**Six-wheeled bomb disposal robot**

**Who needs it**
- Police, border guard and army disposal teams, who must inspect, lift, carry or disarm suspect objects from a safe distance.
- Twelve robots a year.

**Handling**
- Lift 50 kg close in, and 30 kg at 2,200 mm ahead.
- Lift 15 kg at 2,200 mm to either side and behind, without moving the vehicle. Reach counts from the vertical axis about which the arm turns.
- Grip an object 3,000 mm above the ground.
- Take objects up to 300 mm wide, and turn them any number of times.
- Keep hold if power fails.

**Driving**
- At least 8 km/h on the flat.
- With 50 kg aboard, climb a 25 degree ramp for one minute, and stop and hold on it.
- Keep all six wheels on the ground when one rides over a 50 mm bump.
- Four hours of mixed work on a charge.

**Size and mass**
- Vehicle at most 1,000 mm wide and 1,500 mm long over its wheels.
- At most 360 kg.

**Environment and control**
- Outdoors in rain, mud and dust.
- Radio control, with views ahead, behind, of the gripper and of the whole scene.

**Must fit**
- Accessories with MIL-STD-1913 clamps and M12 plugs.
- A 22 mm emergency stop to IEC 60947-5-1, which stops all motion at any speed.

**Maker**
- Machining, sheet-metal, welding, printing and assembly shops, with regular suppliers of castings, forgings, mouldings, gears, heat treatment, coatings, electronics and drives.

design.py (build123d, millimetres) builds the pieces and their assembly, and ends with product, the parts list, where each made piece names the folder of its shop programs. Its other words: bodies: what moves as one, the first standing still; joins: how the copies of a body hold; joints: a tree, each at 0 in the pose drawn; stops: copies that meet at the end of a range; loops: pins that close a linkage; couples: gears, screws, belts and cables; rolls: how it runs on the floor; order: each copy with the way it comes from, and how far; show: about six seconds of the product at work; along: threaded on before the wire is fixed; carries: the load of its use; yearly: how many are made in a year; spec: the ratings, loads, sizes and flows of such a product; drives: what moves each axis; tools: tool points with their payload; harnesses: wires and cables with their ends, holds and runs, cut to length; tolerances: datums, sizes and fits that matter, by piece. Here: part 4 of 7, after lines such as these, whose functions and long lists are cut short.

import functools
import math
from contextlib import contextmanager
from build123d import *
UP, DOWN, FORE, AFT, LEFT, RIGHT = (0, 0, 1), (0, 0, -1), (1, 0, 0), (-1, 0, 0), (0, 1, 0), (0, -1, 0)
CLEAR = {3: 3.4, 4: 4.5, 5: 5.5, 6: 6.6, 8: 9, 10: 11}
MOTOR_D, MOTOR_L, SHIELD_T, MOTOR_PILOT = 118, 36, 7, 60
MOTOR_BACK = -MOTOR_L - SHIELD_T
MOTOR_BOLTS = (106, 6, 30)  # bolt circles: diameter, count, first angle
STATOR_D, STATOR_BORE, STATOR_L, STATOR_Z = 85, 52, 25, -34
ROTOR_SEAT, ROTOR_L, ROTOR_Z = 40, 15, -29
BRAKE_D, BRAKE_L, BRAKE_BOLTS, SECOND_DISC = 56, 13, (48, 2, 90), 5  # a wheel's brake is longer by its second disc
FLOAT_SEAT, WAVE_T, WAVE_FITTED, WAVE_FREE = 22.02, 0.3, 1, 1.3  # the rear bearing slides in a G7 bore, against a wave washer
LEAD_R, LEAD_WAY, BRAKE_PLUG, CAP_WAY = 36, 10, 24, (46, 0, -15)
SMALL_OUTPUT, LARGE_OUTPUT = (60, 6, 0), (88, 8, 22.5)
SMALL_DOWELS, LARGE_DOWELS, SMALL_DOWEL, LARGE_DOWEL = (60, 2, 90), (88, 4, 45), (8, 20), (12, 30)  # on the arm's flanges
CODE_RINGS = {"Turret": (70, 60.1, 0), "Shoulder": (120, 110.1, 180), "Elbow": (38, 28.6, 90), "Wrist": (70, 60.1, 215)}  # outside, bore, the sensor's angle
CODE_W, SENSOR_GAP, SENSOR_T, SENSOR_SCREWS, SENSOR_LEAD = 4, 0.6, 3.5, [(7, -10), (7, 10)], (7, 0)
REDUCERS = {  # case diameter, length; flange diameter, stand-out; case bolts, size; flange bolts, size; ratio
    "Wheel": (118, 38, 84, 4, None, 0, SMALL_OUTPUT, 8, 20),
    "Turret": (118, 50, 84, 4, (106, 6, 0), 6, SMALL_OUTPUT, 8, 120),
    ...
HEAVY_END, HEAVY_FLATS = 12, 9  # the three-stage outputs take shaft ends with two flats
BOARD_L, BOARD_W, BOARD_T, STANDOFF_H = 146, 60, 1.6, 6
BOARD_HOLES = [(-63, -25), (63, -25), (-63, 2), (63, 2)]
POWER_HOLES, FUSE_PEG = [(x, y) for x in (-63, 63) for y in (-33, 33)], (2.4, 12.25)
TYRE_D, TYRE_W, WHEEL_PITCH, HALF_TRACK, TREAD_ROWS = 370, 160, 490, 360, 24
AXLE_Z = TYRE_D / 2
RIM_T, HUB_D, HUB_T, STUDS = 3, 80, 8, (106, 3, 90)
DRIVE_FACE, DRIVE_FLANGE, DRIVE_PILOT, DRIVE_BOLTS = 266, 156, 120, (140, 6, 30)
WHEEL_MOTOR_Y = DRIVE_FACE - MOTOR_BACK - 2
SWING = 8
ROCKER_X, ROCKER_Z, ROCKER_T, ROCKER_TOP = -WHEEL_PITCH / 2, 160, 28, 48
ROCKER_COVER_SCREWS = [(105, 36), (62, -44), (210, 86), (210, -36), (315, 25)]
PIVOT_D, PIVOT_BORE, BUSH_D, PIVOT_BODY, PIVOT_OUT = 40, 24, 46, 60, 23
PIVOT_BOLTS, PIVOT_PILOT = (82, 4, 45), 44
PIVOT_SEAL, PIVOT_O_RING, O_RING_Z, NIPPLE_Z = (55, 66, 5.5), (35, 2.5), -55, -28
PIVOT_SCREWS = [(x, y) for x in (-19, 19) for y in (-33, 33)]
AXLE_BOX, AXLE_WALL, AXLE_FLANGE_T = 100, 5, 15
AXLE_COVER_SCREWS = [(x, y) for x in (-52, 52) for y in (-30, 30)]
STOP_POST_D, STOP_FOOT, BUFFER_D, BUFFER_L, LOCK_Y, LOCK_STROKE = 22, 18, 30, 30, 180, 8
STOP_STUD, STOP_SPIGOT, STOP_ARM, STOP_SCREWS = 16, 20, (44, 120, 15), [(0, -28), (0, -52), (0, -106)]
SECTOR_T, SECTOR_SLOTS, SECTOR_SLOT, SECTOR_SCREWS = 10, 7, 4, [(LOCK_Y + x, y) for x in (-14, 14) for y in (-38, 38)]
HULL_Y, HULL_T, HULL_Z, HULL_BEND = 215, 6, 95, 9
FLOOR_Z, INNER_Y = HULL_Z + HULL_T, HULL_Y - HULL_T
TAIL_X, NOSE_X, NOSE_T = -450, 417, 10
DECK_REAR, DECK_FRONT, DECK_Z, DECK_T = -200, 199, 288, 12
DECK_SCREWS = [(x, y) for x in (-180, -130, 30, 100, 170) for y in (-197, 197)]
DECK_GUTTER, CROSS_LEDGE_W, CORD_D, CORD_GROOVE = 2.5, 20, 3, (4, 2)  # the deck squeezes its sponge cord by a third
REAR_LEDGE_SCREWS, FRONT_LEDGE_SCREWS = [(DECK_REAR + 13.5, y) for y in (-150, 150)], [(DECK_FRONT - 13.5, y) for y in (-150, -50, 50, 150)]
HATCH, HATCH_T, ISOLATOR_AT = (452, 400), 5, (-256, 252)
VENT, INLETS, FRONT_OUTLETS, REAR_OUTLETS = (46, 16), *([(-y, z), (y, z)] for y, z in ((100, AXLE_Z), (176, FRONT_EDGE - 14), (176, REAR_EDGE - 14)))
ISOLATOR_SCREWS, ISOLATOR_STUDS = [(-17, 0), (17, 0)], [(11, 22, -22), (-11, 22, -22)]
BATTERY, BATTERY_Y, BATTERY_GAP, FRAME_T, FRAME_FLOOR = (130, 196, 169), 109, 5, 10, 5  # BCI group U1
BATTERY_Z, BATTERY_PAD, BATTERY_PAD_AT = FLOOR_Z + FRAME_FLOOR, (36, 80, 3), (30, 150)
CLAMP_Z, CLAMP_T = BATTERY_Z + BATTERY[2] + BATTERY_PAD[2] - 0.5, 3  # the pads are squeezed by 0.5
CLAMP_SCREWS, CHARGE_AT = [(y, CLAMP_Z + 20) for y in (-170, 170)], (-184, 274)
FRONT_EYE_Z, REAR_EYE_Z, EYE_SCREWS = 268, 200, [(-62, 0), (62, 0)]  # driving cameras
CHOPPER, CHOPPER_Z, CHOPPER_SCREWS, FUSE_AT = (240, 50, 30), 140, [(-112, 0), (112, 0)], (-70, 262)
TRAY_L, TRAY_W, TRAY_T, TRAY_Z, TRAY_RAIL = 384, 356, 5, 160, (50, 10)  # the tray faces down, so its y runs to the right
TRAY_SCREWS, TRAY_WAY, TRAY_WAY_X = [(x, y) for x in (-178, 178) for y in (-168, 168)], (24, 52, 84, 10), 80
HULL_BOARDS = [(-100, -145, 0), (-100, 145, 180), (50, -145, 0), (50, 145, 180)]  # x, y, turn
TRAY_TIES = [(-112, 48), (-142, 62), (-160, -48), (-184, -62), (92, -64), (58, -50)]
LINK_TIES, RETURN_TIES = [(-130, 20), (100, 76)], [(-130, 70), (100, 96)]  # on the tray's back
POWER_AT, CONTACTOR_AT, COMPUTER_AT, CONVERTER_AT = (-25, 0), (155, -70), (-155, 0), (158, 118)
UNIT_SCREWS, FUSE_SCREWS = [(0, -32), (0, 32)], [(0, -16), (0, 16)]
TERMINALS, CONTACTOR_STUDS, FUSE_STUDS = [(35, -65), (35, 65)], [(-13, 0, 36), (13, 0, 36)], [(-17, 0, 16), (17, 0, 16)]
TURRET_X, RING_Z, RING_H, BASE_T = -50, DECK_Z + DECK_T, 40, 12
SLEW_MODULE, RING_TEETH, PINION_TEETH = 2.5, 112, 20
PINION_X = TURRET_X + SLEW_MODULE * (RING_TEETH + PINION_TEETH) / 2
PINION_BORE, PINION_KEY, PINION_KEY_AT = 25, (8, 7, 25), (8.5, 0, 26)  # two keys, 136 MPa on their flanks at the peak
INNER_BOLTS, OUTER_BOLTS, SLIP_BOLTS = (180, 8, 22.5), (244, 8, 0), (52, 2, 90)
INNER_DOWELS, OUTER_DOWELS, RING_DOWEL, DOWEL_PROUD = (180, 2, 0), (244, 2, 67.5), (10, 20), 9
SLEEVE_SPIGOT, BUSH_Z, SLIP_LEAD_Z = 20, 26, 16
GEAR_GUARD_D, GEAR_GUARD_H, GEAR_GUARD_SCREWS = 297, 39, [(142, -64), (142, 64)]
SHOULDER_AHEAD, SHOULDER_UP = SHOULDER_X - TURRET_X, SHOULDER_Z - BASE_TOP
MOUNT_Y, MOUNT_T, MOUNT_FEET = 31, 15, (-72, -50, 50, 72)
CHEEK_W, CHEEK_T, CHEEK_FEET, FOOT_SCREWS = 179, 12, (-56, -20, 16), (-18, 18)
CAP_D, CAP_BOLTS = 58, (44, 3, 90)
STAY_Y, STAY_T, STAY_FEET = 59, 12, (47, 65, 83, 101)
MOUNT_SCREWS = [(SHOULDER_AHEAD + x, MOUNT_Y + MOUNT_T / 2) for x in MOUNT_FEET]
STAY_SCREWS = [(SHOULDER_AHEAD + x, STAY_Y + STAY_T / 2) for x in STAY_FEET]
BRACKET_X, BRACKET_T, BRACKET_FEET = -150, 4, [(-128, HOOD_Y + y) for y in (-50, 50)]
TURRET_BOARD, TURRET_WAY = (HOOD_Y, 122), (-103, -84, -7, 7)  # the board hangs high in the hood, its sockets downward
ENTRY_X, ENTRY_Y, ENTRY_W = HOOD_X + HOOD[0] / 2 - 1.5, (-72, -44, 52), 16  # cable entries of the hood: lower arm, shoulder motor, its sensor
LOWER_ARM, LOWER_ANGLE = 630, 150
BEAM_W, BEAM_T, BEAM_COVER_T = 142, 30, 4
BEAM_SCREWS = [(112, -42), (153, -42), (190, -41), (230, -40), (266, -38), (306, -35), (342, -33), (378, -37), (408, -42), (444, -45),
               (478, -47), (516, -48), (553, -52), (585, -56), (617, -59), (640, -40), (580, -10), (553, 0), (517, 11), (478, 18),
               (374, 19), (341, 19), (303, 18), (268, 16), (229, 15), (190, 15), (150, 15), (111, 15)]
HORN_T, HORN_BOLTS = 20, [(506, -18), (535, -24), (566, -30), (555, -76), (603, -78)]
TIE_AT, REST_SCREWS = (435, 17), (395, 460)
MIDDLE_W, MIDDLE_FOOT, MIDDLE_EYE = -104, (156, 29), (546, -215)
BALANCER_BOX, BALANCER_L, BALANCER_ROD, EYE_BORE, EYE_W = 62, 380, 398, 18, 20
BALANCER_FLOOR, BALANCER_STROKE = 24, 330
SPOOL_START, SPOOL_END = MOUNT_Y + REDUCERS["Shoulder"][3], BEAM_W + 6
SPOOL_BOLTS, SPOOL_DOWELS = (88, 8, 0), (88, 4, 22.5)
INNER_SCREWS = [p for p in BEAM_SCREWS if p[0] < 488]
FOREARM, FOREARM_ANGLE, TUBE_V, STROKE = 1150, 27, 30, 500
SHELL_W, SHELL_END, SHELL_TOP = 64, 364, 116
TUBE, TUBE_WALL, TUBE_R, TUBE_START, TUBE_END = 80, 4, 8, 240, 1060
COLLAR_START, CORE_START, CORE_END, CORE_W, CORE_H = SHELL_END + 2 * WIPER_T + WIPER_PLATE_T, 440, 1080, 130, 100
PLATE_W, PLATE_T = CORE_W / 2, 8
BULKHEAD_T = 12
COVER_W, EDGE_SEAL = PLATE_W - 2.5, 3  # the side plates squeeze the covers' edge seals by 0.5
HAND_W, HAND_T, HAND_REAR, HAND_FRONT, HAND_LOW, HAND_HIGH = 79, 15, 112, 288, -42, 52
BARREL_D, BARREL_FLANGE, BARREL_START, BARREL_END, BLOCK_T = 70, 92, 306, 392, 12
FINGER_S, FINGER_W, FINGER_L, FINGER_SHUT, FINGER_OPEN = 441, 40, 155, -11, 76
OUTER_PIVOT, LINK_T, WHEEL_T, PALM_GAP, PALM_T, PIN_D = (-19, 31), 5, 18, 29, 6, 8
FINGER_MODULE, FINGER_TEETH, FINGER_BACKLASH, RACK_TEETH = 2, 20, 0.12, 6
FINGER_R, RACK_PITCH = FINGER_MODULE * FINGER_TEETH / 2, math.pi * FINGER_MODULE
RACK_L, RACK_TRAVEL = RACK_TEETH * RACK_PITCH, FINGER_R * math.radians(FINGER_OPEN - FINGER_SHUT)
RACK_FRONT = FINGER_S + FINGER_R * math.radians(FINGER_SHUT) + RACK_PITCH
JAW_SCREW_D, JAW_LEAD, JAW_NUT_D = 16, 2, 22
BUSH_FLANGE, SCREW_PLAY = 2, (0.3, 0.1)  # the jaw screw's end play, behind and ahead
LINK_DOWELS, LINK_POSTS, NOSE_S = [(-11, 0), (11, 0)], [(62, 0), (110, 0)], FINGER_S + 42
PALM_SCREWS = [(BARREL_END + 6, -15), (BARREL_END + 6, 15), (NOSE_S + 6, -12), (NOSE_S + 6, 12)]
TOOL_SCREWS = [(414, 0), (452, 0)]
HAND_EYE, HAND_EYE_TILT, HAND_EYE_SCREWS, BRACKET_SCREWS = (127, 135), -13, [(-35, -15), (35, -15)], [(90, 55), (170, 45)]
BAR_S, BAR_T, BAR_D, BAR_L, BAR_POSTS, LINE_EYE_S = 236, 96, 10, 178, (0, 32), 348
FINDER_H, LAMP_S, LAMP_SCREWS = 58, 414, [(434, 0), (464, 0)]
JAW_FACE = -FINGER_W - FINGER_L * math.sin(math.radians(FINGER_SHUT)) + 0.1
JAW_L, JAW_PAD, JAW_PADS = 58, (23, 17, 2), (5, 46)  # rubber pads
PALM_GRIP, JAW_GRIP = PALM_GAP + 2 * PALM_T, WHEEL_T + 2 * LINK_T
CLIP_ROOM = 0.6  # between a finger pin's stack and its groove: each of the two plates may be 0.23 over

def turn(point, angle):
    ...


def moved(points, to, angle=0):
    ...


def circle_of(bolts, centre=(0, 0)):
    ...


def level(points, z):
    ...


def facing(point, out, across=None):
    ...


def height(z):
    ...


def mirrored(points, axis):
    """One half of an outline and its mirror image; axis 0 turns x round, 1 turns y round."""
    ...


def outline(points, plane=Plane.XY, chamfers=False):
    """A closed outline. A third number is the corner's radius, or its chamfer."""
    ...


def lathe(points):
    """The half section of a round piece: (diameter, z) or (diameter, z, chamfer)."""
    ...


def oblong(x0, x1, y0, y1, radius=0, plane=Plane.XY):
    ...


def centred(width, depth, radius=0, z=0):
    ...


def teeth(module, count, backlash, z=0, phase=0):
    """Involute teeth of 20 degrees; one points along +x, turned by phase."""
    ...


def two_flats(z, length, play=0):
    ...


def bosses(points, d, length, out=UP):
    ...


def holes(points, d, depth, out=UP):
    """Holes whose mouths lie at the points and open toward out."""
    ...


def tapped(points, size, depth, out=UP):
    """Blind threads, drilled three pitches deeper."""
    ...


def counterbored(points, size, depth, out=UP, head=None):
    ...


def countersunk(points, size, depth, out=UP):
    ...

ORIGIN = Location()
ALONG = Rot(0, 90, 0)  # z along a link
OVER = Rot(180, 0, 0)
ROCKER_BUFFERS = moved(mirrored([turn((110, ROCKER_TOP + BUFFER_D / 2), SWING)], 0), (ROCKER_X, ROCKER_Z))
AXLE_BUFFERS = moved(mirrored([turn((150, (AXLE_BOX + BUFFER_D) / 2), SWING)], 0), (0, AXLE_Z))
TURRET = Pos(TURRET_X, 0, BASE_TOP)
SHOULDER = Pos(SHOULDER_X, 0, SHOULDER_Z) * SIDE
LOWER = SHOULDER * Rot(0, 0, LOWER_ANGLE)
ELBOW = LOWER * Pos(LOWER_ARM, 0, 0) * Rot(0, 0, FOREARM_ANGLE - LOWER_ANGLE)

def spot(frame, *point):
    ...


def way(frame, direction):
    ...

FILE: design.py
def make_jaw_screw():
    """Its collar takes the grip's thrust to the nose block. The gearmotor's peak gives 120 MPa of shear in the driven end, and 155 on the flats."""
    rear, front, end = BARREL_END + BLOCK_T + BUSH_FLANGE + SCREW_PLAY[0], NOSE_S - BUSH_FLANGE - SCREW_PLAY[1], BARREL_END - 16
    collar, journal = RACK_FRONT + 3 + RACK_TRAVEL, HEAVY_END - 0.04
    with BuildPart() as screw:
        revolve(lathe([(0, end), (journal, end, 0.5), (journal, rear), (JAW_SCREW_D, rear), (JAW_SCREW_D, collar),
                       (19, collar), (19, front), (9.95, front), (9.95, front + 13, 0.5), (0, front + 13)]), Axis.Z)
        two_flats(end, 14.5, 0.02)
    return screw.part


@functools.cache
def make_jaw_nut():
    with BuildPart() as nut:
        revolve(lathe([(JAW_SCREW_D + 0.1, -35), (JAW_NUT_D - 0.1, -35, 0.5), (JAW_NUT_D - 0.1, 0), (26.5, 0), (26.5, 3), (JAW_SCREW_D + 0.1, 3)]), Axis.Z)
    return nut.part


def rack_blank():
    with BuildPart() as blank:
        extrude(centred(2 * (FINGER_W - FINGER_R + FINGER_MODULE), PALM_GAP - 0.3), -RACK_L)
        Hole(JAW_NUT_D / 2)
    return blank.part


@functools.cache
def make_jaw_rack():
    """Slides between the palm plates and turns both fingers; z = 0 is its front."""
    line, blank = FINGER_W - FINGER_R, rack_blank()
    flank = [(line + up, (RACK_PITCH / 2 + FINGER_BACKLASH) / 2 + up * math.tan(math.radians(20))) for up in (-1.25 * FINGER_MODULE, FINGER_MODULE + 0.5)]
    with BuildPart() as rack:
        add(blank)
        for k in range(RACK_TEETH + 1):
            for angle in (0, 180):
                extrude(outline(moved(mirrored(flank, 1), (0, -k * RACK_PITCH), angle), Plane.XZ), PALM_GAP, both=True, mode=Mode.SUBTRACT)
    return rack.part


@functools.cache
def make_finger_gear(stock=0):
    """Case hardened; stock is what the holes keep for grinding."""
    with BuildPart() as gear:
        extrude(teeth(FINGER_MODULE, FINGER_TEETH, FINGER_BACKLASH, -WHEEL_T / 2), WHEEL_T)
        holes([(0, 0, WHEEL_T / 2)], PIN_D - stock, WHEEL_T)
        holes(level(LINK_DOWELS, WHEEL_T / 2), 5 - stock, WHEEL_T)
    return gear.part


FINGER_PIVOTS = mirrored([(FINGER_S, FINGER_W), (FINGER_S + OUTER_PIVOT[0], FINGER_W + OUTER_PIVOT[1])], 1)


@functools.cache
def make_palm_plate():
    with BuildPart() as plate:
        extrude(outline(mirrored([(BARREL_END, 36), (413, 83, 10), (433, 83, 10), (457, 42, 20), (NOSE_S + BLOCK_T + 3, 20, 5)], 1)), PALM_T)
        holes(level(FINGER_PIVOTS, PALM_T), PIN_D, PALM_T)
        countersunk(level(PALM_SCREWS, PALM_T), 5, PALM_T)
        holes(level(TOOL_SCREWS, PALM_T), 4, PALM_T)
    return plate.part


@functools.cache
def make_inner_link():
    with BuildPart() as link:
        extrude(oblong(-17.5, FINGER_L + 9, -9, 9, 9), LINK_T)
        holes([(0, 0, LINK_T), (FINGER_L, 0, LINK_T)], PIN_D, LINK_T)
        holes(level(LINK_DOWELS, LINK_T), 5, LINK_T)
    return link.part


@functools.cache
def make_outer_link():
    with BuildPart() as link:
        extrude(oblong(-9, FINGER_L + 9, -9, 9, 9), LINK_T)
        holes([(0, 0, LINK_T), (FINGER_L, 0, LINK_T)], PIN_D, LINK_T)
        holes(level(LINK_POSTS, LINK_T), CLEAR[4], LINK_T)
    return link.part


@functools.cache
def make_link_post():
    with BuildPart() as post:
        revolve(lathe([(4, 0), (10, 0, 0.3), (10, WHEEL_T, 0.3), (4, WHEEL_T)]), Axis.Z)
    return post.part


@functools.cache
def make_jaw():
    """The origin is the inner link's pin; the vee holds round things."""
    (x, y), face = OUTER_PIVOT, JAW_FACE + JAW_PAD[2]
    with BuildPart() as jaw:
        extrude(outline([(-12, face, 3), (18, face), (26, face + 4, 4), (34, face), (JAW_L, face), (JAW_L, face + 5, 3), (x + 6, y + 13, 9),
                         (x - 13, y + 6, 9)], height(0.2 - WHEEL_T / 2)), WHEEL_T - 0.4)
        holes([(0, 0, WHEEL_T / 2), (x, y, WHEEL_T / 2)], PIN_D, WHEEL_T)
    return jaw.part


@functools.cache
def make_jaw_pad():
    with BuildPart() as pad:
        extrude(centred(*JAW_PAD[:2], 2), JAW_PAD[2])
    return pad.part


@functools.cache
def finger_pin(grip):
    d, groove = PIN_D - 0.04, -grip - CLIP_ROOM
    with BuildPart() as pin:
        revolve(lathe([(0, 2), (13, 2, 0.5), (13, 0), (d, 0), (d, groove), (6, groove), (6, groove - 0.8), (d, groove - 0.8), (d, groove - 3, 0.5), (0, groove - 3)]), Axis.Z)
    return pin.part


def make_palm_pin():
    return finger_pin(PALM_GRIP)


def make_jaw_pin():
    return finger_pin(JAW_GRIP)


@functools.cache
def make_e_clip():
    with BuildPart() as clip:
        bosses([(0, 0, 0)], 12, 0.7)
        Hole(3)
        extrude(oblong(0, 7, -2.6, 2.6), 0.7, mode=Mode.SUBTRACT)
    return clip.part


def make_rangefinder():
    with BuildPart() as finder:
        extrude(oblong(406, 460, -9, 9, 3), 14)
        extrude(oblong(-22, 22, 14, FINDER_H, 6, Plane.YZ.offset(398)), 74)
        holes([(472, y, 38) for y in (-10, 10)], 15, 2, FORE)
        holes([(398, 0, 30)], 7, 7, AFT)
        counterbored(level(TOOL_SCREWS, FINDER_H), 4, FINDER_H, head=47)
        holes(level(LAMP_SCREWS, FINDER_H), 4, 8)
    return finder.part


def make_tool_strut():
    """Guards the underside of the palm, and carries the feeler."""
    with BuildPart() as strut:
        extrude(outline([(406, 0), (460, 0), (470, 26, 6), (494, 28, 3), (492, 50, 3), (426, 58, 4), (418, 36, 6), (312, 42, 3), (310, 32, 3), (402, 22, 8)], Plane.XZ), 8, both=True)
        holes(level(TOOL_SCREWS, 60), CLEAR[4], 60)
        holes(level(TOOL_SCREWS, 60), 8, 40)
        holes([tuple(spot(FEELER_AT, 0, 0, 16))], FEELER_D + 0.1, 16, FORE)
    return strut.part


FEELER_AT, FEELER_D, FEELER_BEND, FEELER = facing((478, 0, 38), FORE, UP), 3, 20, [(0, 0), (0, 40), (-38, 125), (-38, 294)]


def make_feeler():
    with BuildPart() as feeler:
        with BuildLine(Plane.XZ):
            FilletPolyline(*FEELER, radius=FEELER_BEND)
        with BuildSketch():
            Circle(FEELER_D / 2)
        sweep()
    return feeler.part

def make_camera_bracket():
    seats = moved(HAND_EYE_SCREWS, HAND_EYE, HAND_EYE_TILT)
    with BuildPart() as bracket:
        extrude(outline([(76, 44, 8), (186, 32, 8), (222, 78, 10), (176, 124, 10), (60, 146, 10), (48, 100, 10)]), 5)
        extrude(outline([(90, 80, 6), (165, 68, 6), (160, 92, 6), (90, 106, 6)]), 5, mode=Mode.SUBTRACT)
        holes(level(BRACKET_SCREWS + seats, 5), CLEAR[6], 5)
    return bracket.part


def make_gripper_camera():
    with BuildPart() as camera:
        extrude(oblong(-27, 27, -56, 0, 5, Plane.YZ.offset(-66)), 126)
        holes([(60, 0, -28)], 36, 3, FORE)
        holes(level(HAND_EYE_SCREWS, 0), 6, 10)
    return camera.part


def make_camera_bezel():
    with BuildPart() as bezel:
        extrude(outline([(-27.5, -30), (31, -30, 8), (31, 30, 8), (-27.5, 30)]), 20)
        extrude(outline([(-32, -27.15), (28.15, -27.15, 5), (28.15, 27.15, 5), (-32, 27.15)]), 20, mode=Mode.SUBTRACT)
    return bezel.part


def make_bar_post():
    high = BAR_T - HAND_HIGH - 3
    with BuildPart() as post:
        extrude(outline(mirrored([(20, -high), (20, 14 - high, 3), (10, 22 - high, 6), (10, 10, 10)], 0)), 12)
        Hole(BAR_D / 2 + 0.05)
        tapped([(x, -high, 6) for x in (-14, 14)], 4, 9, RIGHT)
    return post.part


def make_accessory_bar():
    """Sights and probes that must not roll are clamped to it. It ends behind the sweep of the fingers and the lamp."""
    with BuildPart() as bar:
        bosses([(0, 0, 0)], BAR_D, BAR_L)
        Hole(3.5)
    return bar.part


def make_line_eye():
    """An accessory's lead is tied to it."""
    with BuildPart() as eye:
        extrude(outline([(-14, 0), (-2, -36, 4), (14, 0)]), 1.5, both=True)
        holes([(-1, -14, 1.5)], 7, 3)
    return eye.part


def make_gripper_lamp():
    """Stands on the rangefinder, and rolls with the jaws."""
    with BuildPart() as lamp:
        extrude(oblong(LAMP_S, LAMP_S + 58, -14, 14, 3), 11)
        extrude(outline([(LAMP_S, 11, 2), (LAMP_S + 82, 11, 2), (LAMP_S + 84, 31, 2), (LAMP_S, 37, 5)], Plane.XZ), 26, both=True)
        holes([(LAMP_S + 84, w, 21) for w in (-16, 0, 16)], 12, 3, FORE)
        counterbored(level(LAMP_SCREWS, 37), 4, 37, head=31)
    return lamp.part


# ---------------------------------------------------------------- putting it together

# Screws are A2-70, but cap screws of M8 and M10 are zinc-flake coated, class 10.9. Every thread gets threadlocker.
# Deck, hatch, covers, pivots, cameras and isolator are bedded in flange sealant, which has no thickness here
PLACES, BODIES, JOINS, JOINTS, COUPLES, DRIVES, LOOPS, STOPS = {}, {}, [], [], [], [], [], []
ORDER, SCREWS, AT = [], {}, {}
_steps, _body = [ORDER], ["hull"]


@contextmanager
def body(name):
    _body.append(name)
    yield
    _body.pop()


def place(piece, at, on=None, **joins):
    """A new copy of a piece, joined to the copies named by weld=, press=, glue= or clamp=."""
    PLACES.setdefault(piece, []).append(at)
    name = f"{piece}-{len(PLACES[piece])}"
    AT[name] = at
    BODIES.setdefault(on or _body[-1], []).append(name)
    JOINS.extend([name, other, kind] for kind, others in joins.items() for other in ([others] if isinstance(others, str) else others))
    return name


def put(names, frame=ORIGIN, come=UP, travel=60, path=None):
    """A step of the assembly; the way in is given in the frame."""
    step = {"put": list(names)}
    if _steps[-1]:
        step |= {"path": [way(frame, move) for move in path]} if path else {"from": way(frame, come), "travel": travel}
    _steps[-1].append(step)
    return step["put"]


def fit(piece, at, come=UP, travel=60, path=None, on=None, **joins):
    return put([place(piece, at, on, **joins)], at, come, travel, path)[0]


@contextmanager
def bench(name, frame=ORIGIN, come=UP, travel=100, path=None):
    """What is built aside, and then goes in as one."""
    _steps.append([])
    yield
    steps = _steps.pop()
    _steps[-1].append({"group": name, "steps": steps})
    put(["@" + name], frame, come, travel, path)


def screws(kind, size, length, frame, points, out=UP, sunk=0, side=None):
    """Screws whose heads face out; in a closed room they first come in from the side."""
    piece = f"{kind} screw M{size}x{length}"
    SCREWS[piece] = (kind, size, length)
    travel = length + sunk + 2
    return put([place(piece, frame * facing(p, out)) for p in points], frame, out, travel, side and [tuple(travel * v for v in out), side])


def joint(name, on, frame, limits=None, axis=UP, kind="hinge", moves=None, **words):
    JOINTS.append({"name": name, "type": kind, "on": on, "moves": moves or name, "at": spot(frame, 0, 0, 0), "axis": way(frame, axis)} | ({"range": limits} if limits else {}) | words)


def from_hull_out(joints):
    reached, listed = ["hull"], []
    for name in reached:
        for j in joints:
            if j["on"] == name:
                listed.append(j)
                reached.append(j["moves"])
    return listed


def drive(name, by, rated, peak, speed, brake=True):
    DRIVES.append({"joint": name, "by": list(by), "rated": rated, "peak": peak, "speed": speed, "brake": brake})


def bearing(number, at, come, outer_on, inner_on, seat=(), shaft=(), travel=40):
    return put([place(f"Bearing {number} outer", at, outer_on, press=seat), place(f"Bearing {number} inner", at, inner_on, press=shaft)], at, come, travel)


def board(frame, piece="Drive board", points=BOARD_HOLES, travel=60):
    put([place("Standoff", frame * Pos(*p)) for p in points], frame, UP, 10)
    name = fit(piece, frame * Pos(0, 0, STANDOFF_H), travel=travel)
    screws("Cap", 3, 6, frame, level(points, STANDOFF_H + BOARD_T))
    return name


def tie_mount(on, frame, point, out, along, travel=12):
    """A bonded saddle for a cable tie; the cable runs along its x."""
    return fit("Tie mount", frame * facing(point, out, along), travel=travel, glue=on)


MOTORS = {}


def servo_drive(name, kind, frame, on, moves, flange=None):
    """Frameless motor, brake and encoder on a reducer. The case stays with one body; the flange turns the other."""
    rotor, back = name + " rotor", frame * Pos(0, 0, MOTOR_BACK)
    longer, parts = (SECOND_DISC, ("Wheel rotor shaft", "Wheel brake", "Wheel brake disc")) if kind == "Wheel" else (0, ("Rotor shaft", "Brake", "Brake disc"))
    tail = back * Pos(0, 0, -BRAKE_L - longer)
    with body(on):
        case, output, sun = put([place(f"{kind} reducer", frame), place(f"{kind} reducer flange", flange or frame, moves), place(f"{kind} reducer input", frame, rotor)])
        with bench(name + " motor", frame, DOWN, 30):
            housing = fit("Motor housing", frame)
            stator = fit("Stator", frame * Pos(0, 0, STATOR_Z), DOWN, glue=housing)
            with bench(rotor, frame, DOWN, 60), body(rotor):
                shaft = fit(parts[0], frame)
                magnets = fit("Rotor ring", frame * Pos(0, 0, ROTOR_Z), DOWN, glue=shaft)
                bearing(6900, frame * Pos(0, 0, -7), UP, on, rotor, housing, shaft)
                bearing(6900, frame * Pos(0, 0, -40.5), DOWN, on, rotor, (), shaft)
            fit("Wave washer", frame * Pos(0, 0, -40.5 - WAVE_FITTED), DOWN, 30)
            shield = fit("Wheel shield" if kind == "Wheel" else "End shield", frame, DOWN, 30)
            fit("Lead grommet", back * Pos(LEAD_R, 0, 0), DOWN, 12, press=shield)
            brake, _ = put([place(parts[1], back), place(parts[2], back, rotor, glue=shaft)], back, DOWN, 20)
            fit("Encoder magnet", tail * Pos(0, 0, -1), DOWN, 10, on=rotor, glue=shaft)
            encoder = fit("Encoder", tail, DOWN, 10)
            screws("Cap", 3, 20 + longer, tail, level(circle_of(BRAKE_BOLTS), -1.5), DOWN)
        if kind == "Shoulder":
            cap = fit("Motor cap", back, DOWN, 30)
            fit("Cable boot", back * facing(CAP_WAY, FORE), travel=10, press=cap)
        screws("Cap", 6, 60 if kind == "Shoulder" else 55, back, level(circle_of(MOTOR_BOLTS), -5 if kind == "Shoulder" else 0), DOWN)
    joint(rotor, on, frame * Pos(0, 0, -20))
    COUPLES.append({"follows": rotor, "drive": name, "ratio": REDUCERS[kind][-1], "between": [sun, output], "unit": True})
    MOTORS[name] = (stator, magnets, brake, encoder, frame)


def gearmotor(kind, frame, turns, come=DOWN, travel=40):
    return put([place(f"{kind} gearmotor", frame), place(f"{kind} gearmotor output", frame, turns)], frame, come, travel)


def joint_sensor(name, face, turned=False):
    """The absolute angle of a link, behind its slip clutch; face is the seat, on the joint's axis."""
    outside, _, angle = CODE_RINGS[name]
    frame = face * Rot(0, 0, angle) * Pos(outside / 2 + SENSOR_GAP, 0, 0)
    sensor = put([place("Joint sensor", frame * Pos(0, 0, SENSOR_T) * OVER if turned else frame)], frame, UP, 20)[0]
    screws("Button", 3, 10, frame, level(SENSOR_SCREWS, SENSOR_T))
    return sensor


def dowels(piece, frame, points, come, into):
    return put([place(piece, frame * Pos(*p), press=into) for p in points], frame, come, 40)


def spring_pins(piece, circle, frame, into, path):
    """Driven in once the screws are tight. Their slits face outward, along x, and so out of the line of the load."""
    d, count, first = circle
    for k in range(count):
        fit(piece, frame * Rot(0, 0, first + 360 * k / count) * Pos(d / 2, 0), path=path, press=into)


def pivot_housing(name, frame, wall):
    """Greased from the battery bay. The shaft's grease flat lies to the side, out of the load."""
    with bench(name + " bearing", frame, UP, 70):
        housing = fit("Pivot housing", frame)
        outer = fit("Pivot bush", frame * Pos(0, 0, 10), press=housing)
        fit("Pivot bush", frame * Pos(0, 0, -55) * OVER, press=housing)
        fit("Pivot seal", frame * Pos(0, 0, 10), press=outer)
    screws("Cap", 8, wall + 10, frame, level(circle_of(PIVOT_BOLTS), -wall), DOWN, sunk=60, side=(0, 300, 0))
    fit("Grease nipple", frame * facing((0, PIVOT_BODY / 2, NIPPLE_Z), LEFT, DOWN), travel=10)


def pivot_shaft(frame):
    fit("Pivot shaft", frame, DOWN, 10)
    fit("Pivot O-ring", frame * Pos(0, 0, O_RING_Z), DOWN, 25)


def rocker_stop(frame):
    post = fit("Rocker stop", frame, travel=10)
    screws("Sunk", 8, 20, frame, level(STOP_SCREWS, -HULL_T), DOWN, sunk=60, side=(0, 300, 0))
    return fit("Bump stop", frame * Pos(0, 0, STOP_FOOT), travel=35, press=post)


def axle_stop(frame):
    post = fit("Stop post", frame, travel=40)
    fit("Washer M16", frame * Pos(0, 0, -NOSE_T) * OVER, travel=30)
    fit("Nut M16", frame * Pos(0, 0, -NOSE_T - 3) * OVER, travel=30)
    return fit("Bump stop", frame * Pos(0, 0, STOP_FOOT), travel=35, press=post)


def wheel_drive(name, on):
    frame = WHEELS[name]
    hub = frame * Pos(0, 0, HUB_Z)
    with bench(name + " drive", frame, UP, 40):
        servo_drive(name, "Wheel", frame, on, name)
        with body(name):
            with bench(name + " hub", hub):
                disc = fit("Wheel hub", hub)
                put([place("Wheel stud", hub * Pos(*p), press=disc) for p in circle_of(STUDS)], hub, DOWN)
            screws("Cap", 8, 20, hub, level(circle_of(SMALL_OUTPUT), HUB_T), sunk=9)
    screws("Cap", 6, 16, frame, level(circle_of(DRIVE_BOLTS), -MOTOR_L))
    joint(name, on, Pos(hub.position), axis=LEFT)
    drive(name, MOTORS[name][:2], 25, 75, 870)  # the brake holds 80 N m; 350 kg on 30 degrees asks 53


def across(x, y=0, z=0):
    return facing((x, y, z), FORE, LEFT)


SIDES = {"right": -1, "left": 1}
HUB_Z = REDUCERS["Wheel"][1] + REDUCERS["Wheel"][3]
WHEELS = {f"{side} {row} wheel": facing((x, s * WHEEL_MOTOR_Y, AXLE_Z), (0, s, 0), FORE if x < 0 else AFT)
          for side, s in SIDES.items() for row, x in (("rear", -WHEEL_PITCH), ("middle", 0), ("front", WHEEL_PITCH))}
PIVOTS = {f"{side} rocker": facing((ROCKER_X, s * HULL_Y, ROCKER_Z), (0, s, 0), (-s, 0, 0)) for side, s in SIDES.items()} | {"front axle": across(NOSE_X, 0, AXLE_Z)}
BAYS = (TAIL_X + HULL_T, DECK_FRONT + HULL_T)

# The hull is TIG welded, then coated
tub = fit("Hull tub", ORIGIN)
for x in BAYS:
    fit("Battery frame", Pos(x, 0, FLOOR_Z), travel=280, weld=tub)  # welded along its outer edges only, not in the batteries' windows
for piece, x in (("Rear bulkhead", DECK_REAR - HULL_T), ("Front bulkhead", DECK_FRONT), ("Tail wall", TAIL_X), ("Nose wall", NOSE_X - NOSE_T)):
    fit(piece, across(x), LEFT, 280, weld=tub)
for angle in (0, 180):
    fit("Tray rail", Pos(0, 0, TRAY_Z + TRAY_T) * Rot(0, 0, angle), travel=200, weld=tub)
# The ledges are welded from below; their top seams are dressed flush for the deck
ledges = [fit("Deck ledge", Pos(0, s * (INNER_Y - 12), DECK_Z), travel=90, weld=[tub, "Rear bulkhead-1", "Front bulkhead-1"]) for s in SIDES.values()]
for end in ("Rear", "Front"):
    fit(end + " ledge", Pos(0, 0, DECK_Z), travel=90, weld=[end + " bulkhead-1", *ledges])

# Suspension and wheel drives
rocker_ties, axle_ties = [], []
for name, frame in PIVOTS.items():
    pivot_housing(name, frame, NOSE_T if name == "front axle" else HULL_T)
for side, s in SIDES.items():
    name, frame = side + " rocker", facing((ROCKER_X, s * DRIVE_FACE, ROCKER_Z), (0, -s, 0), (s, 0, 0))
    ahead, behind = (rocker_stop(facing((x, s * HULL_Y, z), (0, s, 0), (-s, 0, 0))) for x, z in ROCKER_BUFFERS)
    with body(name):
        with bench(name, PIVOTS[name], UP, 100):
            rocker = fit("Rocker", frame)
            for row in ("rear", "middle"):
                wheel_drive(f"{side} {row} wheel", name)
            rocker_ties.append([tie_mount(rocker, frame, (s * x, 23, ROCKER_T - 22), UP, FORE, 30) for x in (-150, 150)])
            fit("Rocker cover", frame * Pos(0, 0, ROCKER_T), travel=100)
            fit("Rocker cover", frame * Pos(0, 0, ROCKER_T + 3) * Rot(0, 180, 0), DOWN, 100)
            screws("Button", 4, 10, frame, level(mirrored(ROCKER_COVER_SCREWS, 0), ROCKER_T + 3))
            pivot_shaft(PIVOTS[name])
            screws("Cap", 8, 30, frame, level(PIVOT_SCREWS, 6), DOWN, sunk=6)
        fit("Pivot locknut", PIVOTS[name] * Pos(0, 0, -68), DOWN, 20)
    joint(name, "hull", Pos(ROCKER_X, s * (HULL_Y - 20), ROCKER_Z), [-SWING, SWING], RIGHT)
    STOPS += [{"joint": name, "at": SWING, "between": [rocker, ahead]}, {"joint": name, "at": -SWING, "between": [rocker, behind]}]

AXLE, LOCK = across(WHEEL_PITCH, 0, AXLE_Z), across(NOSE_X - NOSE_T, LOCK_Y, AXLE_Z)
with body("front axle"):
    with bench("front axle", AXLE, UP, 110):
        axle = fit("Axle beam", AXLE)
        for s in SIDES.values():
            fit("Axle flange", facing((WHEEL_PITCH, s * (DRIVE_FACE - AXLE_FLANGE_T), AXLE_Z), (0, s, 0), AFT), weld=axle)
        for side, s in SIDES.items():
            axle_ties.append(tie_mount(axle, AXLE, (s * 170, 0, AXLE_WALL - AXLE_BOX / 2), UP, FORE))
            wheel_drive(side + " front wheel", "front axle")
        pivot_shaft(PIVOTS["front axle"])
        screws("Cap", 8, 16, AXLE, level(PIVOT_SCREWS, AXLE_WALL - AXLE_BOX / 2))
        sector = AXLE * Pos(0, 0, -AXLE_BOX / 2) * OVER
        fit("Lock sector", sector)
        screws("Sunk", 6, 16, sector, level(SECTOR_SCREWS, SECTOR_T))
        fit("Axle cover", AXLE * Pos(0, 0, AXLE_BOX / 2))
        screws("Button", 4, 8, AXLE, level(AXLE_COVER_SCREWS, AXLE_BOX / 2 + 3))
    fit("Pivot locknut", PIVOTS["front axle"] * Pos(0, 0, -68), DOWN, 20)
left_stop, right_stop = (axle_stop(across(NOSE_X, y, z)) for y, z in AXLE_BUFFERS)
joint("front axle", "hull", PIVOTS["front axle"] * Pos(0, 0, -20), [-SWING, SWING])
STOPS += [{"joint": "front axle", "at": SWING, "between": [axle, left_stop]}, {"joint": "front axle", "at": -SWING, "between": [axle, right_stop]}]
lock = put([place("Lock actuator", LOCK), place("Lock pin", LOCK, "axle lock")], LOCK, DOWN, 40)
screws("Cap", 5, 14, LOCK, level(UNIT_SCREWS, -4), DOWN, sunk=60, side=(0, 300, 0))
joint("axle lock", "hull", LOCK, [0, LOCK_STROKE], kind="slide")
drive("axle lock", lock, 100, 200, 10, False)

# Electronics, driving cameras and batteries
TRAY, FUSE = Pos(0, 0, TRAY_Z) * OVER, facing((NOSE_X - NOSE_T, *FUSE_AT), AFT, RIGHT)
ISOLATOR, CHOPPER_AT = facing((ISOLATOR_AT[0], INNER_Y, ISOLATOR_AT[1]), LEFT, AFT), facing((TAIL_X, 0, CHOPPER_Z), AFT, RIGHT)
STANDBY_LUG, RETURN_LUG = tuple(Vector(CONTACTOR_STUDS[1]) + UP), tuple(Vector(ISOLATOR_STUDS[0]) + LEFT)  # each is the second lug under its nut
fit("Front edge trim", facing((DECK_FRONT, 0, 0), AFT, RIGHT), travel=10, glue="Front bulkhead-1")
fit("Rear edge trim", across(DECK_REAR), travel=10, glue="Rear bulkhead-1")
for wall, x, out, points in (("Nose wall-1", NOSE_X, FORE, INLETS), ("Tail wall-1", TAIL_X, AFT, INLETS),
                             ("Front bulkhead-1", DECK_FRONT, AFT, FRONT_OUTLETS), ("Rear bulkhead-1", DECK_REAR, FORE, REAR_OUTLETS)):
    put([place("Vent", facing((x, *p), out, LEFT), glue=wall) for p in points], come=out, travel=10)
fit("Charge socket", across(NOSE_X, *CHARGE_AT), travel=30)
fit("Socket nut", across(NOSE_X - NOSE_T - 4, *CHARGE_AT), DOWN, 20)
lock_tie, charge_tie, return_tie = (tie_mount("Nose wall-1", ORIGIN, (NOSE_X - NOSE_T, s * y, z), AFT, (0, s, 0)) for s, y, z in ((1, 62, 246), (-1, 100, 228), (-1, 100, 210)))
fit("Main fuse", FUSE, travel=40)  # changed under the front lid
screws("Cap", 4, 12, FUSE, level(FUSE_SCREWS, 4), sunk=30, side=(0, 300, 0))
put([place("Nut M5", FUSE * Pos(0, 0, 1) * Pos(*p)) for p in FUSE_STUDS], FUSE, travel=15)
isolator = fit("Isolator", ISOLATOR, DOWN, 40)
screws("Button", 5, 12, ISOLATOR, level(ISOLATOR_SCREWS, HULL_T))
put([place("Nut M6", ISOLATOR * facing(p, LEFT) * Pos(0, 0, 1)) for p in (RETURN_LUG, ISOLATOR_STUDS[1])], travel=15)
with bench("electronics", come=DOWN, travel=85):
    tray = fit("Electronics tray", TRAY * Pos(0, 0, -TRAY_T))
    fit("Tray edge trim", TRAY * Pos(TRAY_WAY_X, 0), travel=10, glue=tray)
    left_board, right_board, front_board, deck_board = (board(TRAY * Pos(x, y) * Rot(0, 0, angle), piece)
                                                        for (x, y, angle), piece in zip(HULL_BOARDS, ["Wheel board"] * 3 + ["Drive board"]))
    tray_ties = [tie_mount(tray, TRAY, point, UP, FORE) for point in level(TRAY_TIES, 0)]
    link_ties, return_ties = ([tie_mount(tray, ORIGIN, point, UP, FORE) for point in level(points, TRAY_Z + TRAY_T)] for points in (LINK_TIES, RETURN_TIES))
    power_board = board(TRAY * Pos(*POWER_AT), "Power board", POWER_HOLES)
    for piece, at in (("Contactor", CONTACTOR_AT), ("Computer", COMPUTER_AT), ("Converter", CONVERTER_AT)):
        fit(piece, TRAY * Pos(*at))
        screws("Cap", 4, 8, TRAY * Pos(*at), level(UNIT_SCREWS, 4))
    put([place("Nut M5", TRAY * Pos(*CONTACTOR_AT, 1) * Pos(*p)) for p in (CONTACTOR_STUDS[0], STANDBY_LUG)], TRAY, travel=15)
screws("Cap", 5, 14, TRAY, level(TRAY_SCREWS, 0))
chopper = fit("Brake chopper", CHOPPER_AT)
screws("Button", 5, 10, CHOPPER_AT, level(CHOPPER_SCREWS, 4))
for frame in (across(NOSE_X, 0, FRONT_EYE_Z), facing((TAIL_X, 0, REAR_EYE_Z), AFT, RIGHT)):
    fit("Driving camera", frame)
    screws("Button", 5, 10, frame, level(EYE_SCREWS, 4))
for x in BAYS:
    for y in (-BATTERY_Y, BATTERY_Y):
        frame = Pos(x + BATTERY_GAP + BATTERY[0] / 2, y, BATTERY_Z)
        fit("Battery", frame, travel=270)
        put([place("Nut M6", frame * Pos(*p, BATTERY[2] + 4)) for p in TERMINALS], travel=15)
    with bench("rear clamp" if x < 0 else "front clamp", travel=130):
        clamp = fit("Battery clamp", Pos(x, 0, CLAMP_Z))
        put([place("Battery pad", Pos(x, 0, CLAMP_Z) * Pos(*p, -BATTERY_PAD[2]), glue=clamp) for p in mirrored([BATTERY_PAD_AT], 1)], come=DOWN)
    screws("Button", 5, 8, across(x), level(CLAMP_SCREWS, CLAMP_T))

# Deck, slewing ring, turret and shoulder drive
RING, SLIP = Pos(TURRET_X, 0, RING_Z), Pos(TURRET_X, 0, DECK_Z)
TURRET_MOTOR = Pos(PINION_X, 0, DECK_Z - REDUCERS["Turret"][1]) * Rot(0, 0, -120)
PINION_TURN = Rot(0, 0, 180 / PINION_TEETH)
PINION = Pos(PINION_X, 0, DECK_Z + REDUCERS["Turret"][3]) * PINION_TURN
SHOULDER_IN = REDUCERS["Shoulder"][1] - MOUNT_Y
SHOULDER_MOTOR, SPOOL = SHOULDER * Pos(0, 0, SHOULDER_IN) * Rot(0, 0, 225) * OVER, LOWER * Pos(0, 0, -SPOOL_START) * OVER
with bench("deck", travel=200):
    deck = fit("Deck", Pos(0, 0, DECK_Z))
    fit("Deck seal", Pos(0, 0, DECK_Z + CORD_GROOVE[1] - CORD_D), DOWN, 10, glue=deck)
    with bench("turret drive", come=DOWN, travel=70):
        servo_drive("turret pinion", "Turret", TURRET_MOTOR, "hull", "turret pinion", Pos(TURRET_MOTOR.position) * PINION_TURN)
        with body("turret pinion"):
            pinion_shaft = fit("Pinion shaft", PINION)
            screws("Sunk", 8, 25, PINION, level(circle_of(SMALL_OUTPUT), 10))
            for angle in (0, 180):
                fit("Pinion key", PINION * Rot(0, 0, angle) * Pos(*PINION_KEY_AT), FORE, 10)
            pinion = fit("Turret pinion", PINION * Pos(0, 0, 13))
            fit("Pinion washer", PINION * Pos(0, 0, 39))
            screws("Sunk", 6, 16, PINION, [(0, 0, 44)])
    screws("Sunk", 6, 25, ORIGIN, level(circle_of(REDUCERS["Turret"][4], (PINION_X, 0)), RING_Z))
    fit("Gear guard", RING)
    screws("Button", 5, 12, RING, level(GEAR_GUARD_SCREWS, 5))
    turret_sensor = joint_sensor("Turret", RING)
    with bench("turret", travel=60), body("turret"):
        base = fit("Turret base", TURRET)
        with bench("shoulder", travel=40):
            servo_drive("shoulder", "Shoulder", SHOULDER_MOTOR, "turret", "lower arm", LOWER * Pos(0, 0, SHOULDER_IN) * OVER)
            fit("Shoulder mount", SHOULDER * Pos(0, 0, -MOUNT_Y - MOUNT_T), DOWN)
            screws("Cap", 10, 30, SHOULDER, level(circle_of(REDUCERS["Shoulder"][4]), -MOUNT_Y - MOUNT_T), DOWN)
            shoulder_sensor = joint_sensor("Shoulder", SHOULDER * Pos(0, 0, -MOUNT_Y - MOUNT_T) * OVER, turned=True)
            with body("lower arm"):
                spool = fit("Shoulder spool", SPOOL, travel=20)
                fit("Shoulder code ring", SPOOL * Pos(0, 0, -1), travel=110, glue=spool)
                for x, y in circle_of(LARGE_OUTPUT):
                    screws("Cap", 10, 30, SPOOL, [(x, y, 12)], side=(2 * x, 2 * y, 0))
                # The pins come in between the spool's flanges, and a drift of 8 passes through the threads of the far one
                spring_pins("Large spring pin", LARGE_DOWELS, SPOOL * Pos(0, 0, -18), [spool, "Shoulder reducer flange-1"], [(0, 0, 32), (80, 0, 0)])
        screws("Sunk", 8, 30, TURRET, level(MOUNT_SCREWS, -BASE_T), DOWN)
        fit("Balancer stay", SHOULDER * Pos(0, 0, -STAY_Y - STAY_T), FORE)
        screws("Sunk", 6, 25, TURRET, level(STAY_SCREWS, -BASE_T), DOWN)
        for angle in (0, 180):
            frame = TURRET * Rot(0, 0, angle) * Pos(0, 15 - CHEEK_W, 0)
            fit("Cheek foot", frame, RIGHT)
            screws("Cap", 8, 20, frame, [(x, 0, 11.5) for x in FOOT_SCREWS], sunk=9)
        sleeve = fit("Turret sleeve", RING, DOWN, press=base)
        fit("Code ring", RING * Pos(0, 0, 0.6), DOWN, glue=sleeve)
        drive_bush = fit("Drive bush", RING * Pos(0, 0, BUSH_Z), DOWN, press=sleeve)
        with bench("slewing ring", come=DOWN, travel=60):
            inner_ring, ring_gear = put([place("Slewing inner ring", RING, "hull"), place("Slewing outer ring", RING)])
            with body("hull"):
                dowels("Ring dowel", RING, level(circle_of(INNER_DOWELS), -DOWEL_PROUD), DOWN, inner_ring)
            dowels("Ring dowel", RING, level(circle_of(OUTER_DOWELS), RING_H + DOWEL_PROUD - RING_DOWEL[1]), UP, ring_gear)
        screws("Cap", 8, 35, RING, level(circle_of(OUTER_BOLTS), 16), DOWN, sunk=16)
        fit("Board bracket", TURRET)
        screws("Button", 5, 12, TURRET, level(BRACKET_FEET, BRACKET_T))
        shoulder_board = board(TURRET * facing((BRACKET_X + BRACKET_T, *TURRET_BOARD), FORE, RIGHT), travel=30)
        put([place("Cable entry", TURRET * Pos(ENTRY_X, y), glue=base) for y in ENTRY_Y], travel=10)
        base_tie = tie_mount(base, TURRET, (-30, -118, 0), UP, FORE)
    screws("Cap", 8, 25, SLIP, level(circle_of(INNER_BOLTS), 0), DOWN)
    put([place("Turret slip ring", SLIP), place("Turret slip rotor", SLIP, "turret", press=drive_bush)], come=DOWN, travel=70)
    screws("Cap", 4, 12, SLIP, level(circle_of(SLIP_BOLTS), -4), DOWN)
screws("Button", 8, 25, ORIGIN, level(DECK_SCREWS, RING_Z))
screws("Button", 6, 25, ORIGIN, level(REAR_LEDGE_SCREWS + FRONT_LEDGE_SCREWS, RING_Z))
joint("turret", "hull", RING * Pos(0, 0, RING_H / 2), [-200, 200])
joint("turret pinion", "hull", TURRET_MOTOR * Pos(0, 0, 40))
COUPLES.insert(0, {"follows": "turret pinion", "drive": "turret", "ratio": -RING_TEETH / PINION_TEETH, "between": [pinion, ring_gear]})
drive("turret", MOTORS["turret pinion"][:2], 450, 900, 25)
# The shoulder's own 200 degrees. Over the nose the controller stops the lower arm 10 degrees above level, clear of the hull
joint("shoulder", "turret", SHOULDER, [-12 - LOWER_ANGLE, 188 - LOWER_ANGLE], moves="lower arm")
# 30 kg on the ground 2200 ahead asks 1750 N m, 240 of them from the balancers; the motor gives 1.39 x 1800 x 0.72
drive("shoulder", MOTORS["shoulder"][:2], 1800, 2300, 9.5)

BEAM_OUT, COVER_OUT, COVER_IN = BEAM_W + BEAM_T, BEAM_W + BEAM_T + BEAM_COVER_T, BEAM_W - BEAM_COVER_T


def layer(frame, side, inner, thickness):
    """The place of a plate on the right (1) or left (-1) side, from its inner face's distance to the middle."""
    return frame * Pos(0, 0, inner if side > 0 else -inner - thickness)


def sealed_cover(name, frame):
    cover = fit(name + " cover", frame)
    for side in (-1, 1):
        fit(name + " seal", layer(frame, side, COVER_W, EDGE_SEAL), (0, 0, side), 10, glue=cover)


def open_beam(side):
    core = fit("Right beam" if side > 0 else "Left beam", layer(LOWER, side, BEAM_W, BEAM_T))
    cover = fit("Inner beam cover", layer(LOWER, side, COVER_IN, BEAM_COVER_T), (0, 0, -side))
    screws("Button", 5, 12, LOWER, level(INNER_SCREWS, side * COVER_IN), (0, 0, -side))
    pad = layer(LOWER, side, BEAM_W + 5, 20)
    fit("Rest pad", pad, LEFT)
    screws("Sunk", 5, 25, pad, [(u, 46, 10) for u in REST_SCREWS], LEFT)
    return core, cover


def close_beam(side, core):
    out = (0, 0, side)
    bearing(6005, layer(LOWER, side, BEAM_OUT - 12, 12), out, "lower arm", "turret", core)
    fit("Outer beam cover", layer(LOWER, side, BEAM_OUT, BEAM_COVER_T), out)
    screws("Button", 5, 12, LOWER, level(BEAM_SCREWS, side * COVER_OUT), out)
    fit("Tie plate", layer(LOWER * Pos(*TIE_AT), side, COVER_OUT, 6), out)
    screws("Button", 8, 60, LOWER, [(*TIE_AT, side * (COVER_OUT + 6))], out)
    fit("Elbow cap", LOWER * facing((LOWER_ARM, 0, side * COVER_OUT), out))
    screws("Sunk", 6, 20, LOWER, [(LOWER_ARM, 0, side * (COVER_OUT + 9))], out)
    with body("turret"):
        fit("Turret cheek", layer(SHOULDER, side, CHEEK_W, CHEEK_T), out)
        screws("Button", 8, 25, SHOULDER, [(x, 10 - SHOULDER_UP, side * (CHEEK_W + CHEEK_T)) for x in CHEEK_FEET], out)
        pin = SHOULDER * facing((0, 0, side * (CHEEK_W + CHEEK_T)), out, (side, 0, 0))
        fit("Shoulder pin", pin)
        screws("Sunk", 4, 12, pin, level(circle_of(CAP_BOLTS), 4))


def balancer(name, foot, eye, w, side):
    """Barrel and rod go on their two pins together. Each pushes with 1200 N: up while the arm is over 28 degrees."""
    x, z = turn(eye, LOWER_ANGLE)
    length = math.hypot(x - foot[0], z - foot[1])
    frame = SHOULDER * facing((*foot, w), (x - foot[0], z - foot[1], 0), UP)
    put([place("Balancer barrel", frame, name), place("Balancer rod", frame * Pos(0, 0, length), name + " rod")], SHOULDER, (0, 0, side), 40)
    joint(name, "turret", frame, axis=FORE)
    joint(name + " rod", name, frame * Pos(0, 0, BALANCER_L - 10), [round(BALANCER_ROD + BALANCER_FLOOR + s - length, 1) for s in (0, BALANCER_STROKE)], kind="slide")
    LOOPS.append({"between": [name + " rod", "lower arm"], "at": spot(LOWER, *eye, w), "axis": way(LOWER, UP)})


def pin_cap(pin, reach, length):
    fit("Pin cap", pin * Pos(0, 0, reach + EYE_W + 0.2), travel=10)
    screws("Sunk", 10, length, pin, [(0, 0, reach + EYE_W + 7.2)])


# Left beam
with body("lower arm"):
    with bench("left beam", LOWER, DOWN, 40):
        left_beam, _ = open_beam(-1)
    screws("Cap", 10, 25, LOWER, level(circle_of(SPOOL_BOLTS), 10.5 - BEAM_OUT), DOWN, sunk=11)
    dowels("Large dowel", LOWER, level(circle_of(SPOOL_DOWELS), -SPOOL_END - 18), DOWN, [left_beam, spool])

# Forearm
TUBE_AXIS = ELBOW * Pos(0, TUBE_V, 0)
SCREW = TUBE_AXIS * ALONG * Pos(0, 0, TUBE_START)
COLLAR_AT, BULKHEAD = TUBE_AXIS * ALONG * Pos(0, 0, COLLAR_START), TUBE_AXIS * ALONG * Pos(0, 0, CORE_END - BULKHEAD_T)
PLATE_OUT, CORE_TOP = PLATE_W + PLATE_T, CORE_H / 2
ELBOW_MOTOR = ELBOW * Pos(0, 0, -SHELL_W) * Rot(0, 0, 45) * OVER
WRIST_IN = REDUCERS["Wrist"][1] - PLATE_W
WRIST_MOTOR = TUBE_AXIS * Pos(FOREARM, 0, WRIST_IN) * Rot(0, 0, 180) * OVER
STAY_PIN, MIDDLE_PIN = SHOULDER * Pos(*MIDDLE_FOOT, -STAY_Y - STAY_T) * OVER, LOWER * Pos(*MIDDLE_EYE, HORN_T - BEAM_W)
